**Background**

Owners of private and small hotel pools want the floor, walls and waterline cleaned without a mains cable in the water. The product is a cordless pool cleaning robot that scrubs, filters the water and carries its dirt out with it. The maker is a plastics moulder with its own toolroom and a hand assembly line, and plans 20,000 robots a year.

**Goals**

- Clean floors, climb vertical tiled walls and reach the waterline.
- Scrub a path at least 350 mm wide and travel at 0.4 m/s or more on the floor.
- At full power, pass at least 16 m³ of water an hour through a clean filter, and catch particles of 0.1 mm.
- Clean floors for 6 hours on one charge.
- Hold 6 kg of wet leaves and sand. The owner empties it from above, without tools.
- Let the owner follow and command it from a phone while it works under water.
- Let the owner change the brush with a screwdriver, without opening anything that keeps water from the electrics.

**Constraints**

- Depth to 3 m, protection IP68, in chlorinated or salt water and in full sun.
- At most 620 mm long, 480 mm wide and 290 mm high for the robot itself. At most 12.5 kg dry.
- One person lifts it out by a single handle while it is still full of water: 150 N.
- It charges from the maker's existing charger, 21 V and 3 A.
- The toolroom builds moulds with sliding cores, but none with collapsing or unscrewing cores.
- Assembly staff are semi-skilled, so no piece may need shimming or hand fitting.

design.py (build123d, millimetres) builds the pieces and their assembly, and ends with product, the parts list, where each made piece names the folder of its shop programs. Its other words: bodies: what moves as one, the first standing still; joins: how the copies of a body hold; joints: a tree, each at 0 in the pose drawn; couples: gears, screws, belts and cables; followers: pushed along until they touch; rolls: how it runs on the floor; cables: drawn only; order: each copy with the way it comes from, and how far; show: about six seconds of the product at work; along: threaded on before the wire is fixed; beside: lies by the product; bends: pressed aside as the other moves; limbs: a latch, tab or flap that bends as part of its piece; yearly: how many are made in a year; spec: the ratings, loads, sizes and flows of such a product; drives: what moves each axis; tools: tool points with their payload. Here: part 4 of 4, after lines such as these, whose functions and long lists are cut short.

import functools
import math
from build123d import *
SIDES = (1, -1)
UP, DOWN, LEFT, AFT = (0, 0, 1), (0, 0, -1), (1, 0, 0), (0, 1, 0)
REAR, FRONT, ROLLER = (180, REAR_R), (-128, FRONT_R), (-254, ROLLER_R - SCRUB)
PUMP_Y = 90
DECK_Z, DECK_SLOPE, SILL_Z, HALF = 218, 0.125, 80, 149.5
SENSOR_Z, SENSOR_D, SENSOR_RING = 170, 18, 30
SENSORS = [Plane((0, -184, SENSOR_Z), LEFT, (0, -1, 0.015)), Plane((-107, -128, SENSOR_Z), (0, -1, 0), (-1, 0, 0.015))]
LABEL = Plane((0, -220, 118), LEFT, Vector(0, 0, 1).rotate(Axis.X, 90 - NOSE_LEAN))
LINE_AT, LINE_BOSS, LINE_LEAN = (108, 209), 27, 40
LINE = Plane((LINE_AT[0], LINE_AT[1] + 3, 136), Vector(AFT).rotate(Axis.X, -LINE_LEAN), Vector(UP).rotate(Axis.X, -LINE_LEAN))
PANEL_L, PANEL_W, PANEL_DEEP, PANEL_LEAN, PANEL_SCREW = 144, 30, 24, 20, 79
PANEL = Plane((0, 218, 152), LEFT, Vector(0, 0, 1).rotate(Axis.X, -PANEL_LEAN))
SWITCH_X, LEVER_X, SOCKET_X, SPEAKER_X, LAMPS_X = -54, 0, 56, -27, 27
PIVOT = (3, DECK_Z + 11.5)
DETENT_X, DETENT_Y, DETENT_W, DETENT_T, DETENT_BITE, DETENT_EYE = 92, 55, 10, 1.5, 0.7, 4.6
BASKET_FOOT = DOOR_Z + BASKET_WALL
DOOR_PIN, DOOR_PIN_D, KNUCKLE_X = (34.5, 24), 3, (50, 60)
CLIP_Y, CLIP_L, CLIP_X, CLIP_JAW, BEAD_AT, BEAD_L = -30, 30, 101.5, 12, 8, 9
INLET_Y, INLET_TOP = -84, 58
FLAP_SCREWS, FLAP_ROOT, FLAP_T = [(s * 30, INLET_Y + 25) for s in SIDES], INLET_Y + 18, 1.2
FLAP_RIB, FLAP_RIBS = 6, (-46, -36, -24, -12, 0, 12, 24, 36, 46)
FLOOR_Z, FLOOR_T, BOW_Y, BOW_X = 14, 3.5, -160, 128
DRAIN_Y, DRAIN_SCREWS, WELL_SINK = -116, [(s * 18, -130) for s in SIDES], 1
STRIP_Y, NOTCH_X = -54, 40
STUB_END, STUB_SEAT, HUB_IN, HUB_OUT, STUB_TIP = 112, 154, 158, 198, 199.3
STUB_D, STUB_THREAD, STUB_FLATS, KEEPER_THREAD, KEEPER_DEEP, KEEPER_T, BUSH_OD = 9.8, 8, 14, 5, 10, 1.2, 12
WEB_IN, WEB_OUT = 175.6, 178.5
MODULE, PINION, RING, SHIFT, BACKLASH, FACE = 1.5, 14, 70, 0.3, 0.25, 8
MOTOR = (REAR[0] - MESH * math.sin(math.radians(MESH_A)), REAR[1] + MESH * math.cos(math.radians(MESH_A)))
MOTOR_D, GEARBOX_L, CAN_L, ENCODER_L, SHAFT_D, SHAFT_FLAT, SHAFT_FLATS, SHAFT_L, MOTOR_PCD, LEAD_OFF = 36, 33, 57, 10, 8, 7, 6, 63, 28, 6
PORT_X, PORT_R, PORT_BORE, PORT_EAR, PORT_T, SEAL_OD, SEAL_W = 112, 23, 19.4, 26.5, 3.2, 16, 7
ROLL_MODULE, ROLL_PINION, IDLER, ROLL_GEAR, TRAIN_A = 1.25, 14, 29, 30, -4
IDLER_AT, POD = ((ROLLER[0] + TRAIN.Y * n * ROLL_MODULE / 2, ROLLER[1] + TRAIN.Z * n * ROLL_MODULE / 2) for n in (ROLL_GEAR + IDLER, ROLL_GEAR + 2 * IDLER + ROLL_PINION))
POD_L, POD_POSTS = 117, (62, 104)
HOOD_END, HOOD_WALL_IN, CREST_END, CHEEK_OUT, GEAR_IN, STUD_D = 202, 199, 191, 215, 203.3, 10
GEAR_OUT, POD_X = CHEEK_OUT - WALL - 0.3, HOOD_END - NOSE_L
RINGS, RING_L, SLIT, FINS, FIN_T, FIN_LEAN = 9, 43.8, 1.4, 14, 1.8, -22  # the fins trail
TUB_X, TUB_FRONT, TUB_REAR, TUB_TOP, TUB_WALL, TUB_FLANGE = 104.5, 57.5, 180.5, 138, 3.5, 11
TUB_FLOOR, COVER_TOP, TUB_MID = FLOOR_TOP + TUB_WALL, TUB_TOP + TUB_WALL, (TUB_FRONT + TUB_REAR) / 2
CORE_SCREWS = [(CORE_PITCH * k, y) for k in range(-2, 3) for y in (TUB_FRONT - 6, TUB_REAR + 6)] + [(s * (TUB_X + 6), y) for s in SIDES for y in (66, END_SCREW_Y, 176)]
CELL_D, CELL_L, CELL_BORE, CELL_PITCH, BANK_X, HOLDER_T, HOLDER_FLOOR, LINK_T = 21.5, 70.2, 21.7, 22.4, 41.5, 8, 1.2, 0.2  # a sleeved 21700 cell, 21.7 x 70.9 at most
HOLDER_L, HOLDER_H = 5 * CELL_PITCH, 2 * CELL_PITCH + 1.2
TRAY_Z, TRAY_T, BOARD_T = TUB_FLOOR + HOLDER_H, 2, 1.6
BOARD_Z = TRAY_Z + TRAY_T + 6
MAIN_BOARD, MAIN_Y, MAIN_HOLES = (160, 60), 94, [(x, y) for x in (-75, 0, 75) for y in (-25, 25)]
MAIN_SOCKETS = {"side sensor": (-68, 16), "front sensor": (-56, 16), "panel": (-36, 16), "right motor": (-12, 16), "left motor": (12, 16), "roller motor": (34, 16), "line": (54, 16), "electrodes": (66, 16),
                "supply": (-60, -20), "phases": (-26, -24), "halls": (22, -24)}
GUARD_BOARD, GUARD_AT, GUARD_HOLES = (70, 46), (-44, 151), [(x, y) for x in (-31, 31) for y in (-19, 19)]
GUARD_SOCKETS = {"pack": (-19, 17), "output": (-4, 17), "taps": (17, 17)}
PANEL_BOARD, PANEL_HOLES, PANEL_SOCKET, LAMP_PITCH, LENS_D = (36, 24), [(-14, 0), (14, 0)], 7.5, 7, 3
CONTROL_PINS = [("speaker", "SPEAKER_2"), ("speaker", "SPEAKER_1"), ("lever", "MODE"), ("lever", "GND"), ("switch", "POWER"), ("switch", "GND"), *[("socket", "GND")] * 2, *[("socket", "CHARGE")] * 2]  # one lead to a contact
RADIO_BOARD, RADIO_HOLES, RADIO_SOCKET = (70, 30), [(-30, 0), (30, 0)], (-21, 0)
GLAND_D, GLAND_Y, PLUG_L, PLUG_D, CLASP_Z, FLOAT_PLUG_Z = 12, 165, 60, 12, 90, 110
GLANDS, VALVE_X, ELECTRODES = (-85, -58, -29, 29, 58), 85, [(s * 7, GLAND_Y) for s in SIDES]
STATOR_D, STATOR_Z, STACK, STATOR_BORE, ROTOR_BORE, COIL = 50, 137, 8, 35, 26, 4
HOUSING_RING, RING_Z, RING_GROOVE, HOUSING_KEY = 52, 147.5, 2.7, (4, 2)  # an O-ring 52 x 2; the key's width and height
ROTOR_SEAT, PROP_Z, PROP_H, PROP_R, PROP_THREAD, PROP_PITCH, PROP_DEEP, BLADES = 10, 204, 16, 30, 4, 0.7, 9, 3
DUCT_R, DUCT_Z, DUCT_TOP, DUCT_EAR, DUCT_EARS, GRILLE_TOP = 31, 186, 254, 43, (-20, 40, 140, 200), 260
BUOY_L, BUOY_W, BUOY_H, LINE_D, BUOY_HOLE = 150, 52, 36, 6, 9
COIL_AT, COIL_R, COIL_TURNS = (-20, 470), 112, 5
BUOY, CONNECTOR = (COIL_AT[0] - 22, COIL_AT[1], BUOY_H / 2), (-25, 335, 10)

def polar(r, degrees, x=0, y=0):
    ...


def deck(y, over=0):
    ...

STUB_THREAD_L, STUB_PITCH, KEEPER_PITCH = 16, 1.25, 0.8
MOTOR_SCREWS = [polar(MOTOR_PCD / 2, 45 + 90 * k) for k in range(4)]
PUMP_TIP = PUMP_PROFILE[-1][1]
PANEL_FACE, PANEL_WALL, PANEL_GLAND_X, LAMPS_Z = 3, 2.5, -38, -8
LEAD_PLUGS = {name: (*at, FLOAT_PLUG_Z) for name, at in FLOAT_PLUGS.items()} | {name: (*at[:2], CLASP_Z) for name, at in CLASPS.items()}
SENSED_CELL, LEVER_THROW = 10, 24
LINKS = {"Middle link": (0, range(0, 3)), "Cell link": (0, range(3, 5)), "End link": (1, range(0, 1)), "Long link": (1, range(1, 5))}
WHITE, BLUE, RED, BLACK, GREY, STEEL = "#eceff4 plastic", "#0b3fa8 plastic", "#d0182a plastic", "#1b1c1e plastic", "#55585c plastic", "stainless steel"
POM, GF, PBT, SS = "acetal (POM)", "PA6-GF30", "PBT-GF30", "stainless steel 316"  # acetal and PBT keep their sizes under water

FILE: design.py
MADE = {
    "Chassis": ("ABS", BLACK), "Well": ("ABS", GREY), "Front shell": ("ASA", WHITE), "Rear shell": ("ASA", BLUE), "Rear handle": ("PC-ABS", BLUE), "Left handle": ("ABS", BLACK), "Right handle": ("ABS", BLACK),
    "Label": ("PC", "#d3d8d6 plastic"), "Floor strip": ("rubber EPDM", "black rubber"), "Fender": ("ASA", BLUE), "Axle plate": (PBT, BLACK), "Axle post": (PBT, BLACK), "Stub axle": (SS, STEEL),
    "Rear hub": (PBT, RED), "Rear flange": (PBT, RED), "Rear tyre": ("rubber EPDM", "#2a2c2c rubber"), "Rear cover": ("ASA", RED), "Front hub": (POM, RED), "Front flange": (POM, RED), "Front tyre": ("rubber EPDM", "black rubber"),
    "Front cover": ("ASA", RED), "Belt": ("TPU", "black rubber"), "Drive pinion": (POM, WHITE), "Motor cap": ("PC-ABS", GREY), "Hood": ("ASA", RED), "Left cheek": ("ASA", RED), "Right cheek": ("ASA", RED),
    "Roller pod": ("PC-ABS", BLACK), "Roller pinion": (POM, WHITE), "Idler": (PBT, BLACK), "Roller gear": (POM, WHITE), "Roller journal": (POM, WHITE), "Roller shaft": (SS, STEEL), "Roller core": ("ABS", BLACK),
    "Brush ring": ("rubber EPDM", "black rubber"), "Core tub": ("PC-ABS V0", GREY), "Core cover": ("PBT-GF30 V0", GREY), "Core gasket": ("silicone", "#c8622a rubber"), "Cell holder": ("PC-ABS V0", BLACK), "Board tray": ("PC-ABS V0", BLACK),
    "Main board": ("FR4", "green"), "Protection board": ("FR4", "green"), "Panel board": ("FR4", "green"), "Radio board": ("FR4", "green"), "Pump housing": ("aluminium 6061-T6", "black anodised aluminium"), "Rotor hub": (GF, BLACK), "Pump shaft": (SS, STEEL), "End bell": (GF, BLACK),
    "Propeller": (GF, BLACK), "Duct": ("ASA", BLUE), "Grille": ("ASA", BLUE), "Basket": ("PP", "#c9cdd0 plastic"), "Lid": ("ASA", BLUE), "Basket handle": ("ASA", BLUE), "Door": ("PP", "#c9cdd0 plastic"),
    "Flap": ("silicone", "#d8dadc rubber"), "Door clip": (POM, BLUE), "Panel": ("PC", "#23262b plastic"), "Panel back": ("PC", "#23262b plastic"), "Buoy bottom": ("ABS", BLUE), "Buoy top": ("ABS", BLUE),
    "Drain flap": ("silicone", "#3a3c3e rubber"), "Float": ("foam", "#d9dcdf plastic"),  # the float is of rigid closed-cell foam, EPP
}
SCREWS = {"TAPPING 2.9x8": ("Board",), "TAPPING 2.9x9.5": ("Panel board", "Radio board", "Strip", "Rear cover", "Front cover", "Cap", "Cheek", "Bell", "Flap"), "TAPPING 3.5x9.5": ("Well", "Tray"),
          "TAPPING 3.5x13": ("Shell", "Hood", "Core", "Foot", "Duct", "Fender"), "TAPPING 3.5x16": ("Deck",), "TAPPING 4.2x16": ("Handle", "Side", "Plate"), "ISO7045 M3x12": ("Panel",)}
GEAR_MOTOR = "planetary gear motor 36 mm, 18 V 20 W, 300 rpm, 0.6 N m, Hall encoder, flying lead with plug, long stainless double-D shaft"
PUMP_MOTOR = "frameless brushless motor 50 x 8, bore 26, 18 V 75 W, 2800 rpm, 0.25 N m, Hall sensors"
POWER_SWITCH, MODE_SWITCH = "sealed latching push switch 12 mm, 24 V 2 A, IP68", "sealed two-way lever switch, 24 V 2 A, IP68"


def thread(male, d, pitch, start, end, x=0, y=0):
    return {"male": male, "d": d, "pitch": pitch, "from": [x, y, start], "to": [x, y, end]}


def bought(name, material, finish, grams, *threads, **more):
    return {"bought": name, "material": material, "finish": finish, "grams": grams, **({"threads": list(threads)} if threads else {}), **more}


def bush(size, flange, grams):
    return bought(f"flanged plain bush {size}, flange {flange}, plastic, underwater grade", "filled pps with solid lubricant", "dark grey plastic", grams)


pieces = {name: {"folder": name.lower().replace(" ", "_"), "material": material, "finish": finish} for name, (material, finish) in MADE.items()}
pieces["Stub axle"]["threads"] = [thread(True, STUB_THREAD, STUB_PITCH, STUB_END, STUB_END + STUB_THREAD_L), thread(False, KEEPER_THREAD, KEEPER_PITCH, STUB_TIP, STUB_TIP - KEEPER_DEEP)]
pieces["Door clip"]["flexible"] = True
pieces["Pump shaft"]["threads"] = [thread(False, PROP_THREAD, PROP_PITCH, PUMP_TIP, PUMP_TIP - PROP_DEEP)]
pieces |= {f"{use} screw": {"bought": size, "material": SS, "finish": STEEL} for size, uses in SCREWS.items() for use in uses}
pieces |= {name: {"bought": size, "material": SS, "finish": STEEL} for name, size in (("Axle washer", "ISO7089 M8"), ("Axle nut", "ISO7040 M8"), ("Panel washer", "ISO7089 M3"), ("Panel locknut", "ISO10511 M3"))}
pieces |= {
    "Bearing outer ring": {"bought": "BEARING 608"}, "Bearing inner ring": {"bought": "BEARING 608"}, "Cap ring": {"bought": "ORING 40x2", "material": "rubber EPDM"},
    "Housing ring": {"bought": f"ORING {HOUSING_RING}x2", "material": "rubber EPDM"},
    "Keeper": bought("large or penny washer M5, 20 x 1.2, A4", SS, STEEL, 2.8), "Large washer": bought("large or penny washer ISO7093 M3, 9 x 0.8, A4", SS, STEEL, 0.35),
    "Keeper screw": bought("pan head screw M5 x 10, A4, with a locking patch", SS, STEEL, 3, thread(True, KEEPER_THREAD, KEEPER_PITCH, 0, -10)),
    "Propeller screw": bought("pan head screw M4 x 10, A4, with a locking patch", SS, STEEL, 1.8, thread(True, PROP_THREAD, PROP_PITCH, 0, -10)),
    "Motor screw": bought("sealing screw M3 x 8, A4, with an O-ring under its head and a locking patch", SS, STEEL, 0.8, thread(True, 3, 0.5, 0, -8)),
    "Handle pin": bought("knurled pin 3 x 16, A4", SS, STEEL, 0.9),
    "Door pin": bought("hinge pin 3 x 130, A4, knurled at one end", SS, STEEL, 7.3), "Idler sleeve": bought("shaft sleeve 10 x 12 x 9.5, A4", SS, STEEL, 2.6),
    "Wheel bush": bush("10 x 12 x 7", 18, 0.6), "Shaft bush": bush("8 x 10 x 5.5", 15, 0.4), "Roller bush": bush("16 x 18 x 7", 24, 1),
    "Drive seal": bought("rotary shaft seal 8 x 16 x 7, type A, fkm", "rubber FKM", "black rubber", 2.6),
    "Pump seal": bought("rotary shaft seal 8 x 22 x 7, type A, fkm", "rubber FKM", "black rubber", 5.1),
    "Gear motor": bought(GEAR_MOTOR, "steel", "steel", 410, *(thread(False, 3, 0.5, 0, -7, x, y) for x, y in MOTOR_SCREWS)),
    "Gear motor shaft": bought(GEAR_MOTOR, SS, STEEL, 29),
    "Pump stator": bought(PUMP_MOTOR, "laminated silicon steel and copper", "copper", 85), "Pump rotor": bought(PUMP_MOTOR, "steel ring with neodymium magnets", "nickel", 33),
    "Cell": bought("lithium-ion cell 21700, 3.7 V 4.5 Ah", "steel", "#3f9d5a plastic", 70),
    **{name: bought(f"dimpled nickel cell link for {2 * len(columns)} cells, 0.2 thick", "nickel", "nickel", round(0.9 * len(columns) - 0.3, 1)) for name, (_, columns) in LINKS.items()},
    "Thermistor": bought("film thermistor, NTC 10 k, with two leads", "polyimide", "#b5742a plastic", 0.2),
    "Lead connector": bought("submersible in-line plug and socket 12 x 60, keyed, 6 pins, 30 V 4 A, IP68", "PBT", BLACK, 11),
    "Panel connector": bought("submersible in-line plug and socket 16 x 60, keyed, 12 pins, 30 V 2 A, IP68", "PBT", BLACK, 19),
    "Gland": bought("submersible nylon gland M12 x 1.5 for 4 to 6 mm cable, IP68", "PA6", BLACK, 4, thread(True, GLAND_D, 1.5, 0, -8)),
    "Gland nut": bought("gland locknut M12 x 1.5, nylon", "PA6", BLACK, 0.5, thread(False, GLAND_D, 1.5, 0, 4)),
    "Test valve": bought("leak-test valve M12 x 1.5 with cap and seal", "nickel-plated brass", "nickel", 18, thread(True, GLAND_D, 1.5, 0, -8)),
    "Water electrode": bought("water sensing electrode 3 x 16, titanium", "titanium", "steel", 0.5),
    "Ultrasonic sensor": bought("underwater ultrasonic sensor M18, 5 V 0.1 W, potted, IP68", "potted ceramic", "black plastic", 9, thread(True, SENSOR_D, 1, 0, -14)),
    "Sensor nut": bought("sensor locknut M18 x 1, nylon", "PA6", BLACK, 0.5, thread(False, SENSOR_D, 1, 0, 4)),
    "Screen": bought("polyester filter mesh sleeve, 150 micron", "polyester mesh", "#f2f2ec plastic", 9, flexible=True),
    "Filter bag": bought("disposable polyester filter mesh bag, 75 micron, with a hoop and an elastic inlet collar", "polyester mesh", "#ffffff plastic", 8, flexible=True),
    "Power switch": bought(POWER_SWITCH, SS, STEEL, 8, thread(True, 12, 1, 0, -10)), "Power button": bought(POWER_SWITCH, SS, STEEL, 1),
    "Mode switch": bought(MODE_SWITCH, SS, STEEL, 5, thread(True, 6, 0.75, 5, -PANEL_WALL)), "Mode lever": bought(MODE_SWITCH, SS, STEEL, 0.5),
    "Charging socket": bought("keyed two-pin charging socket M12, 21 V 3 A, IP68", "PA6", BLACK, 4, thread(True, 12, 1, 0, -9)),
    "Socket plug": bought("sealing plug for the charging socket", "silicone", "black rubber", 1.2),
    "Panel nut": bought("panel nut M12 x 1", "nickel brass", "nickel", 1.4, thread(False, 12, 1, 0, 3)),
    "Mode nut": bought("switch nut M6 x 0.75 with seal", SS, STEEL, 0.6, thread(False, 6, 0.75, 0, 2)),
    "Speaker": bought("submersible voice speaker 20 mm, 8 ohm 0.5 W, IP68", "steel", "steel", 2.5),
    "Light pipe": bought("panel light pipe 3 x 9.4, clear", "PC", "clear", 0.1),
    "Strain relief": bought("sealing strain relief 6 x 9, moulded on the line", "rubber EPDM", "black rubber", 1.6),
    "Line connector": bought("in-line connector, 4 pins, 5 V 1 A, IP68", "PA6", BLACK, 28),
}


def copies(name, first, last=None):
    return [f"{name}-{k}" for k in range(first, (last or first) + 1)]


def share(name, k, each=1):
    """The copies that belong to the k-th of several like units."""
    return copies(name, k * each + 1, (k + 1) * each)


def put(what, way=None, travel=30, **more):
    return {"put": [what] if isinstance(what, str) else what, **({"from": list(way), "travel": travel} if way else {}), **more}


def group(name, *steps):
    return {"group": name, "steps": list(steps)}


def out(s):
    return (s, 0, 0)


def cartridge(k, s):
    """A gear motor on its cap."""
    return group(f"cartridge {k + 1}", put(share("Motor cap", k)), put(share("Shaft bush", k), out(s), 10), *(put(c, out(-s), 25) for c in share("Drive seal", k, 2)), put(share("Gear motor", k) + share("Gear motor shaft", k), out(-s), 70),
                 put(share("Motor screw", k, 4), out(s), 15), put(share("Cap ring", k), out(-s), 115))


def bank(k):
    a, b = 2 * k, 2 * k + 1
    return group(f"bank {k + 1}", put(share("Cell holder", a)), put(share("Cell", k, 10), LEFT, 15), put(share("Cell holder", b), LEFT, 15),
                 put(share("Middle link", k) + share("Cell link", k), out(-1), 10), put(share("Long link", k) + share("End link", k), LEFT, 10), *[put("Thermistor-1", UP, 10)] * (k == 0))


def stub_steps(k, s):
    return [put(share("Stub axle", k), out(s), 50), put(share("Axle washer", k), out(-s), 15), put(share("Axle nut", k), out(-s), 15)]


def wheel(end, k, s):
    inner, outer = share("Wheel bush", k + 2 * (end == "Front"), 2)
    cover = [put(share("Front cover", k), out(s), 20), put(share("Front cover screw", k, 3), out(-s), 50)] if end == "Front" else []
    return group(f"{end.lower()} wheel {k + 1}", put(share(f"{end} hub", k)), put(share(f"{end} flange", k), out(-s), 10), put(inner, out(-s), 15), put(outer, out(s), 25), put(share(f"{end} tyre", k), out(s), 40), *cover)


def track_steps(k, s):
    """The belt is threaded over both pulleys on the bench, and the wheels go on together. The front axle is then drawn forward until the belt is taut, and its nut tightened."""
    track = group(f"track {k + 1}", wheel("Rear", k, s), wheel("Front", k, s), put([f"@rear wheel {k + 1}", f"@front wheel {k + 1}"]), put(share("Belt", k), in_place="threaded"))
    return [put(share("Drive pinion", k), out(s), 20), track, put(f"@track {k + 1}", out(s), 60), put(share("Keeper", k) + share("Keeper", k + 2), out(s), 25), put(share("Keeper screw", k) + share("Keeper screw", k + 2), out(s), 25),
            put(share("Rear cover", k), out(s), 15), put(share("Rear cover screw", k, 6), out(s), 15)]


PANEL_OUT, PANEL_IN, CLIP_PULL = tuple(PANEL.z_dir), tuple(-PANEL.z_dir), CLIP_JAW + 2
LEVER_WAY = PANEL.z_dir.rotate(Axis((0, 0, 0), PANEL.y_dir), -LEVER_THROW / 2)
order = [
    put("Chassis-1"), put(["Floor strip-1", "Drain flap-1"], DOWN, 10), put(copies("Large washer", 1, 8), DOWN, 15), put(copies("Strip screw", 1, 6) + copies("Flap screw", 1, 2), DOWN, 15),
    *(step for k, s in enumerate(SIDES) for step in (put(share("Axle post", k), out(s), 10), *stub_steps(k + 2, s), put(("Left handle-1", "Right handle-1")[k], out(s), 10), put(share("Side screw", k, 2), out(-s), 20))),
    group("core", put("Core tub-1"), bank(0), bank(1), put(["@bank 1", "@bank 2"], UP, 125), put("Board tray-1", UP, 110), put(copies("Tray screw", 1, 4), UP, 120),
          put(["Main board-1", "Protection board-1"], UP, 75), put(copies("Board screw", 1, 10), UP, 15),
          *(step for k, s in enumerate(SIDES) for step in (cartridge(k, s), put(f"@cartridge {k + 1}", out(s), 110), put(share("Cap screw", k, 3), out(s), 15))),
          put("Core gasket-1", UP, 10),
          group("cover", put("Core cover-1"),
                group("pump", put("Pump housing-1"), put("Housing ring-1", UP, 35), put(["Bearing outer ring-2", "Bearing inner ring-2"], DOWN, 40), put("Pump stator-1", DOWN, 25),
                      group("rotor", put("Pump shaft-1"), put("Rotor hub-1", DOWN, 35), put("Pump rotor-1", UP, 90), put(["Bearing outer ring-1", "Bearing inner ring-1"], DOWN, 12)), put("@rotor", DOWN, 100),
                      put("End bell-1", DOWN, 25), put("Pump seal-1", UP, 60), put("Pump seal-2", UP, 60)),
                put("@pump", DOWN, 100), put(copies("Bell screw", 1, 3), DOWN, 15),
                put([*copies("Gland", 1, 5), "Test valve-1", *copies("Water electrode", 1, 2)], UP, 15), put([*copies("Gland nut", 1, 5), "Gland nut-9"], DOWN, 15)),
          put("@cover", UP, 30), put(copies("Core screw", 1, len(CORE_SCREWS)), UP, 15)),
    put("@core", UP, 100), put(copies("Foot screw", 1, 4), DOWN, 15),
    *(step for k, s in enumerate(SIDES) for step in (group(f"axle {k + 1}", put(share("Axle plate", k)), *stub_steps(k, s)), put(f"@axle {k + 1}", out(s), 60), put(share("Plate screw", k, 4), out(s), 20))),
    *track_steps(0, 1), *track_steps(1, -1),
    put("Well-1", UP, 210), put(copies("Well screw", 1, 4), DOWN, 15), put("Propeller-1", UP, 45), put("Propeller screw-1", UP, 15),
    put("Duct-1", UP, 45), put(copies("Duct screw", 1, 4), UP, 15), put("Grille-1", UP, 10),
    group("hood", put("Hood-1"), put("Roller bush-1", LEFT, 15), put("Roller bush-2", out(-1), 15),
          group("pod", put("Roller pod-1"), put("Gland-7", out(-1), 15), put("Gland nut-7", LEFT, 120), cartridge(2, 1), put("@cartridge 3", LEFT, 110), put(share("Cap screw", 2, 3), LEFT, 15)),
          put("@pod", path=[[-14, 0, 0], [0, 0, -90]]), put(copies("Hood screw", 5, 6), UP, 15),
          group("roller", put("Roller core-1"), *(put(c, LEFT, 420) for c in copies("Brush ring", 1, RINGS))), put("@roller", DOWN, 90),
          put("Roller shaft-1", LEFT, 430), put("Roller gear-1", LEFT, 25), put("Roller journal-1", out(-1), 25), put("Idler sleeve-1", LEFT, 15), put("Idler-1", LEFT, 15), put("Roller pinion-1", LEFT, 15),
          put("Left cheek-1", LEFT, 30), put("Right cheek-1", out(-1), 30), put(copies("Cheek screw", 1, 2), DOWN, 70)),
    put("@hood", UP, 90), put(copies("Hood screw", 1, 4), UP, 15), put("Float-1", UP, 150),
    put([*copies("Lead connector", 1, 4), "Panel connector-1"], UP, 60),
    group("front shell", put("Front shell-1"), put("Label-1", tuple(LABEL.z_dir), 10),
          *(step for k, face in enumerate(SENSORS) for step in (put(share("Ultrasonic sensor", k), tuple(face.z_dir), 25), put(share("Sensor nut", k), tuple(-face.z_dir), 16)))),
    put("@front shell", UP, 190), put(copies("Shell screw", 1, 2), DOWN, 40),
    group("rear shell", put("Rear shell-1"), put("Rear handle-1", UP, 45), put(copies("Handle screw", 1, 4), DOWN, 20), put("Gland nut-6", DOWN, 30), put("Gland-6", tuple(LINE.z_dir), 15),
          *(step for k, s in enumerate(SIDES) for step in (put(share("Fender", k), out(s), 20), put(share("Fender screw", k, 2), out(s), 15))),
          group("panel", put("Panel-1"), put(["Power switch-1", "Power button-1"], PANEL_OUT, 25), put("Charging socket-1", PANEL_OUT, 25), put("Socket plug-1", PANEL_OUT, 10), put(copies("Panel nut", 1, 2), PANEL_IN, 30),
                put(["Mode switch-1", "Mode lever-1"], path=[list(v) for v in (PANEL.z_dir * -7.8, LEVER_WAY * -10, PANEL.z_dir * -25)]),
                put("Mode nut-1", path=[list(PANEL.z_dir * 5.2), list(LEVER_WAY * 12)]), put(copies("Light pipe", 1, 3), PANEL_OUT, 12),
                put(["Speaker-1", "Panel board-1"], PANEL_IN, 30), put(copies("Panel board screw", 1, 2), PANEL_IN, 25),
                group("panel back", put("Panel back-1"), put("Gland-8", PANEL_IN, 15), put("Gland nut-8", PANEL_OUT, 15)), put("@panel back", PANEL_IN, 15)),
          put("@panel", PANEL_OUT, 55), put(copies("Panel screw", 1, 2), PANEL_OUT, 15), put(copies("Panel washer", 1, 2), PANEL_IN, 30), put(copies("Panel locknut", 1, 2), PANEL_IN, 30)),
    put("@rear shell", UP, 190), put(copies("Deck screw", 1, 4) + copies("Shell screw", 3, 4), UP, 40),
    group("basket", put("Basket-1"), put("Screen-1", UP, 200),
          group("door", put("Door-1"), put("Flap-1", UP, 10), put(copies("Large washer", 9, 10), UP, 15), put(copies("Flap screw", 3, 4), UP, 15)), put("@door", DOWN, 50), put("Door pin-1", LEFT, 170),
          *(put(share("Door clip", k), out(s), CLIP_PULL) for k, s in enumerate(SIDES)), put("Filter bag-1", UP, 200), put("Lid-1", UP, 25)),
    put("@basket", UP, 250),
    put("Basket handle-1", UP, 30, turn={"at": [0, *PIVOT], "axis": LEFT, "angle": 90}), *(put(share("Handle pin", k), out(s), 30) for k, s in enumerate(SIDES)),
    group("buoy", put("Buoy bottom-1"), put("Radio board-1", UP, 20), put(copies("Radio board screw", 1, 2), UP, 15), put("Strain relief-1", UP, 10), put("Buoy top-1", UP, 15)), put("@buoy", UP, 10), put("Line connector-1", UP, 10),
]

bodies, joints, couples = {"frame": ["Chassis-1"]}, [], []


def hinge(name, at, parts, axis=out(1), on="frame", **more):
    bodies[name] = parts
    joints.append({"name": name, "type": "hinge", "on": on, "moves": name, "at": list(at), "axis": list(axis), **more})


def slide(name, at, parts, axis, travel, on="frame", **more):
    bodies[name] = parts
    joints.append({"name": name, "type": "slide", "on": on, "moves": name, "at": list(at), "axis": list(axis), "range": [0, travel], **more})


joins = [["Label-1", "Front shell-1", "glue"], ["Grille-1", "Duct-1", "weld"], ["Panel back-1", "Panel-1", "weld"], ["Buoy top-1", "Buoy bottom-1", "weld"], ["Speaker-1", "Panel-1", "glue"],
         ["Basket-1", "Screen-1", "overmould"],
         ["Left cheek-1", "Hood-1", "snap"], ["Right cheek-1", "Hood-1", "snap"], ["Thermistor-1", f"Cell-{SENSED_CELL}", "glue"], ["Lid-1", "Basket-1", "snap"], ["Door pin-1", "Basket-1", "press"], ["Socket plug-1", "Charging socket-1", "press"], ["Filter bag-1", "Basket-1", "press"],
         ["Pump stator-1", "Pump housing-1", "glue"], ["Pump rotor-1", "Rotor hub-1", "glue"], ["Rotor hub-1", "Pump shaft-1", "press"], ["Roller pinion-1", "Gear motor shaft-3", "press"],
         ["Roller gear-1", "Roller shaft-1", "press"], ["Bearing outer ring-1", "End bell-1", "press"], ["Bearing outer ring-2", "Pump housing-1", "press"], ["End bell-1", "Pump housing-1", "press"]]
joins += [[c, "Float-1", "press"] for c in copies("Lead connector", 1, 2)] + [[c, "Chassis-1", "press"] for c in (*copies("Lead connector", 3, 4), "Panel connector-1")]
joins += [[ring, "Roller core-1", "press"] for ring in copies("Brush ring", 1, RINGS)]
joins += [[pipe, "Panel-1", "glue"] for pipe in copies("Light pipe", 1, 3)]
joins += [[f"Drive seal-{n + 1}", f"Motor cap-{n // 2 + 1}", "press"] for n in range(6)] + [[f"Shaft bush-{n}", f"Motor cap-{n}", "press"] for n in (1, 2, 3)]
for name, (_, columns) in LINKS.items():  # each end of each cell is spot-welded to its link
    joins += [[f"{name}-{k + 1}", c, "weld"] for k in (0, 1) for column in columns for c in share("Cell", 5 * k + column, 2)]

for k, (side, s) in enumerate(zip(("left", "right"), SIDES)):
    n = k + 1
    for end, at, first, count in (("Rear", REAR, 2 * k, 6), ("Front", FRONT, 2 * k + 4, 3)):
        hub, bushes = f"{end} hub-{n}", copies("Wheel bush", first + 1, first + 2)
        hinge(f"{side} {end.lower()} wheel", (s * WEB_IN, *at), [hub, f"{end} flange-{n}", f"{end} tyre-{n}", f"{end} cover-{n}", *share(f"{end} cover screw", k, count), *bushes])
        joins += [[f"{end} flange-{n}", hub, "weld"], [f"{end} tyre-{n}", hub, "press"], *([b, hub, "press"] for b in bushes)]
    hinge(f"{side} pinion", (s * PORT_X, *MOTOR), [f"Gear motor shaft-{n}", f"Drive pinion-{n}"])
    couples += [{"follows": f"{side} pinion", "drive": f"{side} rear wheel", "ratio": RING / PINION, "between": [f"Drive pinion-{n}", f"Rear hub-{n}"]},
                {"follows": f"{side} front wheel", "drive": f"{side} rear wheel", "between": [f"Front hub-{n}", f"Rear hub-{n}"], "belt": f"Belt-{n}"}]
    joins += [[f"Drive pinion-{n}", f"Gear motor shaft-{n}", "press"], [f"Roller bush-{n}", "Hood-1", "press"], [f"Pump seal-{n}", "Pump housing-1", "press"],
              [f"Bearing inner ring-{n}", "Pump shaft-1", "press"], [f"Water electrode-{n}", "Core cover-1", "glue"], [f"Handle pin-{n}", "Basket handle-1", "press"]]
hinge("roller", (0, *ROLLER), ["Roller core-1", "Roller shaft-1", "Roller gear-1", "Roller journal-1", *copies("Brush ring", 1, RINGS)])
hinge("idler", (GEAR_IN, *IDLER_AT), ["Idler-1"])
hinge("roller pinion", (POD_X, *POD), ["Gear motor shaft-3", "Roller pinion-1"])
couples += [{"follows": "idler", "drive": "roller", "ratio": -ROLL_GEAR / IDLER, "between": ["Idler-1", "Roller gear-1"]},
            {"follows": "roller pinion", "drive": "idler", "ratio": -IDLER / ROLL_PINION, "between": ["Roller pinion-1", "Idler-1"]}]
hinge("propeller", (0, PUMP_Y, PROP_Z), ["Pump shaft-1", "Rotor hub-1", "Pump rotor-1", "Propeller-1", "Propeller screw-1", *copies("Bearing inner ring", 1, 2)], UP)
LIFT = 250
slide("basket", (0, -50, DECK_Z), ["Basket-1", "Screen-1", "Filter bag-1", "Lid-1", "Door pin-1"], UP, LIFT, comes_out=True, after={"basket handle": 90}, holds_by="hand")
hinge("basket handle", (0, *PIVOT), ["Basket handle-1", *copies("Handle pin", 1, 2)], on="basket", range=[0, 100], holds_by=["Basket handle-1", "Lid-1"])
for k, (side, s) in enumerate(zip(("left", "right"), SIDES)):
    slide(f"{side} clip", (s * CLIP_X, CLIP_Y, BASKET_FOOT), share("Door clip", k), out(s), CLIP_PULL, "basket", comes_out=True, after={"basket handle": 90, "basket": LIFT}, holds_by=[f"Door clip-{k + 1}", "Door-1"])
hinge("door", (0, *DOOR_PIN), ["Door-1", "Flap-1", *copies("Flap screw", 3, 4), *copies("Large washer", 9, 10)], on="basket", range=[0, 90], holds_by=["Door clip-1", "Door-1"], after={"basket handle": 90, "basket": LIFT, "left clip": CLIP_PULL, "right clip": CLIP_PULL})
slide("power button", PANEL.from_local_coords((SWITCH_X, 0, PANEL_FACE)), ["Power button-1"], PANEL_IN, 2, holds_by=["Power button-1", "Power switch-1"])
hinge("mode lever", PANEL.from_local_coords((LEVER_X, 0, PANEL_FACE + 2)), ["Mode lever-1"], tuple(PANEL.y_dir), range=[0, LEVER_THROW], holds_by=["Mode lever-1", "Mode switch-1"])
limbs = [{"name": "flap", "of": "Flap-1", "box": [[-54, INLET_Y - 19, -1], [54, FLAP_ROOT, FLAP_T + FLAP_RIB + 1]], "at": [0, FLAP_ROOT, INLET_TOP + FLAP_T / 2], "axis": [-1, 0, 0], "range": [0, 70]},
         {"name": "drain flap", "of": "Drain flap-1", "box": [[-42, DRAIN_Y - 9, -1], [42, DRAIN_Y + 12, FLAP_T + 1]], "at": [0, DRAIN_Y - 9, FLOOR_Z - FLAP_T / 2], "axis": [-1, 0, 0], "range": [0, 30]}]
limbs += [{"name": f"{side} detent", "of": "Basket handle-1", "box": [[s * DETENT_X + k * 2.4, DETENT_Y + k * (DETENT_W / 2 + 1), deck(DETENT_Y, 2 + k * 6.5)] for k in (-1, 1)],
           "at": [s * (DETENT_X - DETENT_T / 2), DETENT_Y, deck(DETENT_Y, 8.5)], "axis": [0, s, 0], "range": [0, 6]} for side, s in zip(("left", "right"), SIDES)]


def cable(d, finish, *spots):
    """A cable through points of the frame; a point may give its own direction."""
    at = [Vector(p[0] if len(p) == 2 else p) for p in spots]
    ways = [Vector(p[1]) if len(p) == 2 else (at[min(k + 1, len(at) - 1)] - at[k]).normalized() + (at[k] - at[max(k - 1, 0)]).normalized() if 0 < k < len(at) - 1 else at[max(k, 1)] - at[max(k, 1) - 1] for k, p in enumerate(spots)]
    return {"d": d, "finish": finish, "through": [["frame", list(p), list(w.normalized())] for p, w in zip(at, ways)]}


def main_socket(name, way=DOWN):
    x, y = MAIN_SOCKETS[name]
    return (x, MAIN_Y + y, BOARD_Z + BOARD_T + 6), way


def guard_socket(name, way=DOWN, aside=0):
    x, y = GUARD_SOCKETS[name]
    return (GUARD_AT[0] + x + aside, GUARD_AT[1] + y, BOARD_Z + BOARD_T + 6), way


def from_board(name, x):
    """From a socket of the main board, over the drive motors, and up through the gland at x."""
    return main_socket(name, UP), ((x + MAIN_SOCKETS[name][0]) / 2, 115, 110), ((x, 146, 122), AFT), ((x, GLAND_Y, TUB_TOP - 3), UP), ((x, GLAND_Y, COVER_TOP + 22), UP)


def plug(name, way):
    """The two ends of a lead's in-line connector."""
    at = Vector(LEAD_PLUGS[name])
    return [(tuple(at + Vector(way) * (k * PLUG_L / 2)), way) for k in (-1, 1)]


def lead(d, *spots):
    """The two cables of a lead, before and behind the connector that stands among its spots."""
    k = next(k for k, spot in enumerate(spots) if isinstance(spot, list))
    return cable(d, JACKET, *spots[:k], spots[k][0]), cable(d, JACKET, spots[k][1], *spots[k + 1:])


def tap_wire(n, x, y, notch):
    """From the link between groups n and n + 1, at (x, y), up through a notch of the tray to the protection board."""
    z, way, beside = PACK_Z + 5, out(1 if notch < GUARD_AT[0] else -1), x + math.copysign(0.6, x if abs(x) > BANK_X else -x)
    along = [((beside + math.copysign(1, beside - x), 140, z), AFT)] if y < 130 else []
    return cable(1.2, "white plastic", ((beside, y, z), AFT), *along, ((notch, 160, 68), UP), ((notch, 166, 92), UP), ((notch + 12 * way[0], 166, 102 + 1.5 * n), way), guard_socket("taps", aside=2 * n - 7))


def control_lead(pin):
    """From a control of the panel to its own contact of the panel board's plug."""
    name, net = CONTROL_PINS[pin]
    x, y, z, s = {"speaker": (SPEAKER_X, -7, -3.5, 1), "lever": (LEVER_X, -4, -10, 1), "switch": (SWITCH_X, -8.5, -13, 1), "socket": (SOCKET_X, -4, -13, -1)}[name]
    n, at = (-1 if net in ("GND", "SPEAKER_2") else 1) * (2.4 if pin in (6, 9) else 1), LAMPS_X + 2 * pin - len(CONTROL_PINS) + 1
    return cable(1.4, RED_WIRE if n > 0 else BLACK_WIRE, (panel_spot(x + s, n, z), PANEL_IN), (panel_spot(x + 7 * s, y + n, -17), out(s)), (panel_spot(at - 7 * s, n - PANEL_SOCKET, -19), out(s)), (panel_spot(at, -PANEL_SOCKET, PLUG_DEEP), PANEL_OUT))


def coil():
    """The floating line, 4.5 m in all, as it lies coiled behind the robot."""
    return [((*polar(COIL_R, 180 - 90 * k, *COIL_AT), LINE_D / 2 + 1.55 * k), (*polar(1, 90 - 90 * k), 0)) for k in range(4 * COIL_TURNS + 2)]


def panel_spot(x, y, z):
    return tuple(PANEL.from_local_coords((x, y, z)))


FORE, RIGHT, JACKET, RED_WIRE, BLACK_WIRE = (0, -1, 0), out(-1), "black rubber", "red plastic", "black plastic"
PACK_Z, PLUG_DEEP, MOTOR_BACK = TUB_FLOOR + HOLDER_H / 2, LAMPS_Z - BOARD_T - 4, GEARBOX_L + CAN_L + ENCODER_L + 1
INNER, OUTER = (BANK_X + k * (CELL_L / 2 + HOLDER_FLOOR + LINK_T) for k in (-1, 1))
PACK_FORE, PACK_AFT, PACK_TOP, JUMPER_Y = TUB_MID - 2 * CELL_PITCH, TUB_MID + 2 * CELL_PITCH, PACK_Z + CELL_PITCH / 2, TUB_MID - 1.5 * CELL_PITCH

# Supply rails
#   pack, 18.5 V (15 to 21), 18 Ah, one string of 5S4P -> protection board (15 A fuse, cell monitor with four taps and a thermistor on a cell, cut-off transistors) -> main board
#   the protection board wakes its monitor by itself whenever that sleeps and the pack stands over 12 V
#   main board: a 2 milliohm shunt measures the whole draw, and the controller holds it under 12 A
#   charger, 21 V 3 A: panel socket -> panel cable -> main board -> protection board; the controller stops the motors while it senses the charger
#   drives, 18.5 V: behind a transistor that the panel's power switch opens, so the switch stops every motor
#   5 V 0.5 A from a step-down converter: Hall sensors, ultrasonic sensors, buoy;  3.3 V 0.3 A from a regulator: controller and gyroscope
# Loads and inputs
#   left, right and roller gear motor, 1.7 A rated and 3 A peak: one H-bridge each, which limits at 3 A; six-core flying lead with its Hall encoder
#   pump, 5 A rated and 8 A peak: three transistor half bridges over a 5 milliohm shunt, whose comparator cuts the pulse at 8 A; three phase leads and a five-core Hall cable
#   two ultrasonic sensors: four cores each;  two water electrodes: one lead each
#   the pump's and the electrodes' leads lie in loops, so that they are plugged in with the cover held 120 over the tub
#   panel (power switch, mode lever, three lamps, speaker, charging socket): one cable;  buoy (radio board): four cores in the floating line
#   each of the five leads that leave the core has a keyed in-line connector, so the shells and the hood come off while the core stays shut
cables = [
    cable(2.4, RED_WIRE, ((-OUTER - 1.2, PACK_AFT - 11, PACK_Z), UP), ((-86, 162, 68), UP), ((-75, 167, 94), LEFT), guard_socket("pack", aside=2.5)),
    cable(2.4, BLACK_WIRE, ((INNER - 1.2, PACK_AFT - 11, PACK_Z), UP), ((1.5, 162, 68), UP), ((-16, 170, 98), RIGHT), ((-52, 171, 99), RIGHT), guard_socket("pack", aside=-2.5)),
    cable(2.4, "blue plastic", ((INNER, PACK_FORE, PACK_Z), RIGHT), ((-INNER, PACK_FORE, PACK_Z), RIGHT)),  # two jumpers put the banks' front columns in parallel
    cable(2.4, "blue plastic", ((OUTER, PACK_FORE, PACK_TOP), LEFT), ((OUTER + 8, (PACK_FORE + JUMPER_Y) / 2, (PACK_TOP + PACK_Z) / 2), (0, 1, -1)), *(((s * OUTER, JUMPER_Y, PACK_Z), RIGHT) for s in SIDES),
          ((-OUTER - 8, (PACK_FORE + JUMPER_Y) / 2, (PACK_TOP + PACK_Z) / 2), (0, -1, 1)), ((-OUTER, PACK_FORE, PACK_TOP), LEFT)),
    tap_wire(1, OUTER, TUB_MID + CELL_PITCH, 82), tap_wire(2, INNER, TUB_MID, -1), tap_wire(3, -OUTER, TUB_MID, -82), tap_wire(4, -INNER, TUB_MID + CELL_PITCH, -3),
    *(cable(0.8, BLACK_WIRE, ((BANK_X - CELL_L / 2 + 19.2, PACK_AFT + n / 2, TRAY_Z - 0.6), RIGHT), ((20, PACK_AFT + n / 2, TRAY_Z + 5), UP), ((6, 167 + n / 2, 92), RIGHT), guard_socket("taps", aside=4 + n)) for n in SIDES),
    *(cable(2.6, wire, guard_socket("output", UP, a), ((-48 + a, 167, 110), UP), ((-50 + a, 146, 124), FORE), ((-56 + a, 100, 118), FORE), ((MAIN_SOCKETS["supply"][0] + a, *main_socket("supply")[0][1:]), DOWN)) for wire, a in ((RED_WIRE, 2), (BLACK_WIRE, -2))),
    cable(4, JACKET, ((PORT_X - MOTOR_BACK, MOTOR[0] - LEAD_OFF, MOTOR[1]), RIGHT), ((-2, 125, 102), FORE), (5, 112, 98), main_socket("left motor")),
    cable(4, JACKET, ((MOTOR_BACK - PORT_X, MOTOR[0] + LEAD_OFF, MOTOR[1]), LEFT), ((2, 140, 108), (0, -1, 0.7)), ((-4, 124, 112), (-0.4, -1, 0)), main_socket("right motor")),
    *(cable(1.8, wire, ((0, y, STATOR_Z - COIL), DOWN), ((0, y, 122), DOWN), ((10, y, 112), LEFT), ((70, y, 112), LEFT), ((78, y, 104), DOWN), ((70, y, 96), RIGHT), ((4 * k - 14, y, 96), RIGHT),
            ((MAIN_SOCKETS["phases"][0] + 4 * k, *main_socket("phases")[0][1:]), DOWN)) for k, wire in ((-1, RED_WIRE), (0, "yellow plastic"), (1, "blue plastic")) for y in [PUMP_Y - 21 + 1.9 * k]),
    cable(3, JACKET, ((*polar(20, 30, 0, PUMP_Y), STATOR_Z - COIL - 1.2), DOWN), ((*polar(20, 30, 0, PUMP_Y), 123), DOWN), ((28, 98, 113), LEFT), ((80, 88, 113), LEFT), ((90, 86, 103), DOWN), ((80, 84, 93), RIGHT), ((36, 77, 93), RIGHT), main_socket("halls")),
    *(cable(1.2, "green plastic", ((x, y, TUB_TOP - 5), DOWN), ((x + 10, 171 + x / 7, 123), LEFT), ((80, 171 + x / 7, 122), LEFT), ((92 + x / 7, 160, 122), FORE), ((92 + x / 7, 128, 122), FORE), (72, 112, 102), main_socket("electrodes")) for x, y in ELECTRODES),
    *lead(4, *from_board("side sensor", GLANDS[0]), (-95, 152, 176), (-112, 112, 168), ((-122, 76, 138), DOWN), ((-122, 74, 82), DOWN), ((-123, 50, 58), FORE), plug("side sensor", UP), ((-120, 4, 163), FORE), (-112, -62, 162), (-109, -102, 151), ((-91, -130, 144), (1, -0.3, 0)), ((-78, -131, 157), UP), ((-91, -128, SENSOR_Z), RIGHT)),
    *lead(4, *from_board("front sensor", GLANDS[1]), (-66, 152, 178), (-98, 112, 162), ((-122, 62, 136), DOWN), ((-128, 60, 78), DOWN), ((-126, 30, 52), FORE), plug("front sensor", UP), ((-121, -17, 155), FORE), (-116, -54, 148), (-102, -96, 145), (-80, -124, 149), (-50, -147, 156), ((-14, -155, 166), LEFT), ((0, -168, SENSOR_Z), FORE)),
    *lead(5, *from_board("panel", GLANDS[2]), ((-45, 166, 179), (-1, 0.15, 0)), (-68, 174, 162), ((-78, 187, 150), AFT), ((-78, 201, 135), DOWN), plug("panel", DOWN), ((-58, 201, 40), LEFT), ((PANEL_GLAND_X, 195, 62), UP),
          (panel_spot(PANEL_GLAND_X, 0, -PANEL_DEEP - 22), PANEL_OUT), (panel_spot(PANEL_GLAND_X, 0, 8 - PANEL_DEEP), PANEL_OUT)),
    *lead(4, *from_board("roller motor", GLANDS[3]), (40, 155, 178), (84, 130, 168), ((118, 90, 160), FORE), ((123.5, 66, 136), DOWN), plug("roller motor", DOWN), ((123.5, 52, 46), FORE), (120, -50, 58), (98, -108, 66), (58, -140, 71), ((NOTCH_X, BOW_Y + 2, 71), FORE), (20, -174, 60), (-2, -178, 54), (-12, -181, 42), *(((POD_X - x, POD[0] + LEAD_OFF, POD[1]), LEFT) for x in (POD_L + 22, MOTOR_BACK))),
    *lead(4, *from_board("line", GLANDS[4]), ((69, 162, 176), LEFT), ((81, 167, 163), (0, 0.4, -1)), ((79, 186, 150), AFT), ((78, 201, 135), DOWN), plug("line", DOWN), ((92, 201, 45), LEFT), ((106, 201, 62), UP), ((LINE_AT[0], 202, 112), UP),
          *((tuple(LINE.origin + LINE.z_dir * z), tuple(LINE.z_dir)) for z in (-8, 0))),
    cable(LINE_D, JACKET, *((tuple(LINE.origin + LINE.z_dir * z), tuple(LINE.z_dir)) for z in (0, 22)), ((107, 244, 161), AFT), (100, 278, 112), (88, 308, 34), ((CONNECTOR[0] + 72, *CONNECTOR[1:]), RIGHT), ((CONNECTOR[0] + 50, *CONNECTOR[1:]), RIGHT)),
    cable(LINE_D, JACKET, ((CONNECTOR[0] - 50, *CONNECTOR[1:]), RIGHT), ((-134, 395, 4), AFT), *coil(), ((76, 498, 28), FORE), ((BUOY[0] + BUOY_L / 2 + 15, *BUOY[1:]), RIGHT), ((BUOY[0] + 40, *BUOY[1:]), RIGHT), ((BUOY[0] - RADIO_SOCKET[0], *BUOY[1:]), RIGHT)),
    *(control_lead(pin) for pin in range(len(CONTROL_PINS))),
    *(cable(2, JACKET, (panel_spot(PANEL_GLAND_X, n, 8 - PANEL_DEEP), PANEL_OUT), (panel_spot(-30, 4 + n, -10), LEFT), (panel_spot(-8, PANEL_SOCKET + n, -14), LEFT), (panel_spot(18, PANEL_SOCKET + n, -20), LEFT), (panel_spot(LAMPS_X, PANEL_SOCKET + n, PLUG_DEEP), PANEL_OUT)) for n in SIDES),
]

MOTOR_NM, MOTOR_PEAK, MOTOR_SPEED, GEAR_SHARE = 0.6, 1.05, 300 * 6, 0.9


def drive(joint, n, ratio):
    return {"joint": joint, "by": [f"Gear motor-{n}", f"Gear motor shaft-{n}"], "rated": round(MOTOR_NM * ratio * GEAR_SHARE, 2), "peak": round(MOTOR_PEAK * ratio * GEAR_SHARE, 2), "speed": round(MOTOR_SPEED / ratio), "brake": False}


product = {
    "name": "Cordless pool cleaning robot",
    "yearly": 20000,
    "pieces": pieces,
    "bodies": bodies,
    "joins": joins,
    "joints": joints,
    "couples": couples,
    "drives": [drive("left rear wheel", 1, RING / PINION), drive("right rear wheel", 2, RING / PINION), drive("roller", 3, ROLL_GEAR / ROLL_PINION),
               {"joint": "propeller", "by": ["Pump stator-1", "Pump rotor-1"], "rated": 0.25, "peak": 0.4, "speed": 2800 * 6, "brake": False}],
    "rolls": {"along": [0, -1, 0], "wheels": [[f"{side} {end.lower()} wheel", f"{end} tyre-{k + 1}"] for k, side in enumerate(("left", "right")) for end in ("Rear", "Front")]},
    "tools": [{"on": "Door-1", "at": [0, -20, BASKET_FOOT], "payload_kg": 6}],
    "limbs": limbs,
    "followers": [{"joint": f"{side} detent", "between": ["Basket handle-1", "Lid-1"], "toward": -1} for side in ("left", "right")],
    "bends": [[piece, "Door-1"] for piece in (*copies("Door clip", 1, 2), "Filter bag-1")],
    "beside": ["Buoy bottom-1", "Line connector-1"],
    "cables": cables,
    "order": order,
    "show": [{"move": {"roll": 400, "roller": 1080, "propeller": 3600}, "seconds": 3, "steady": True}, {"move": {"basket handle": 90}, "seconds": 1}, {"move": {"basket": LIFT}, "seconds": 1.5},
             {"move": {"basket": 0}, "seconds": 1}, {"move": {"basket handle": 0}, "seconds": 0.7}],
    "spec": {"size": [430, None, 262], "grams": 11000, "volts": 18.5, "watts": 55, "ip": 68, "run_hours": 6,  # the mean draw; it takes 220 W at most
             "loads": [{"on": "Rear handle-1", "newtons": 150, "way": list(UP)}],  # the robot, lifted out full of water
             "flows": [{"of": "water", "bar": 0.1, "in": [0, INLET_Y, FLOOR_Z + 2], "out": [0, PUMP_Y + 17, DUCT_TOP - 4], "open": {"flap": 70}, "bore": 10}]},
}
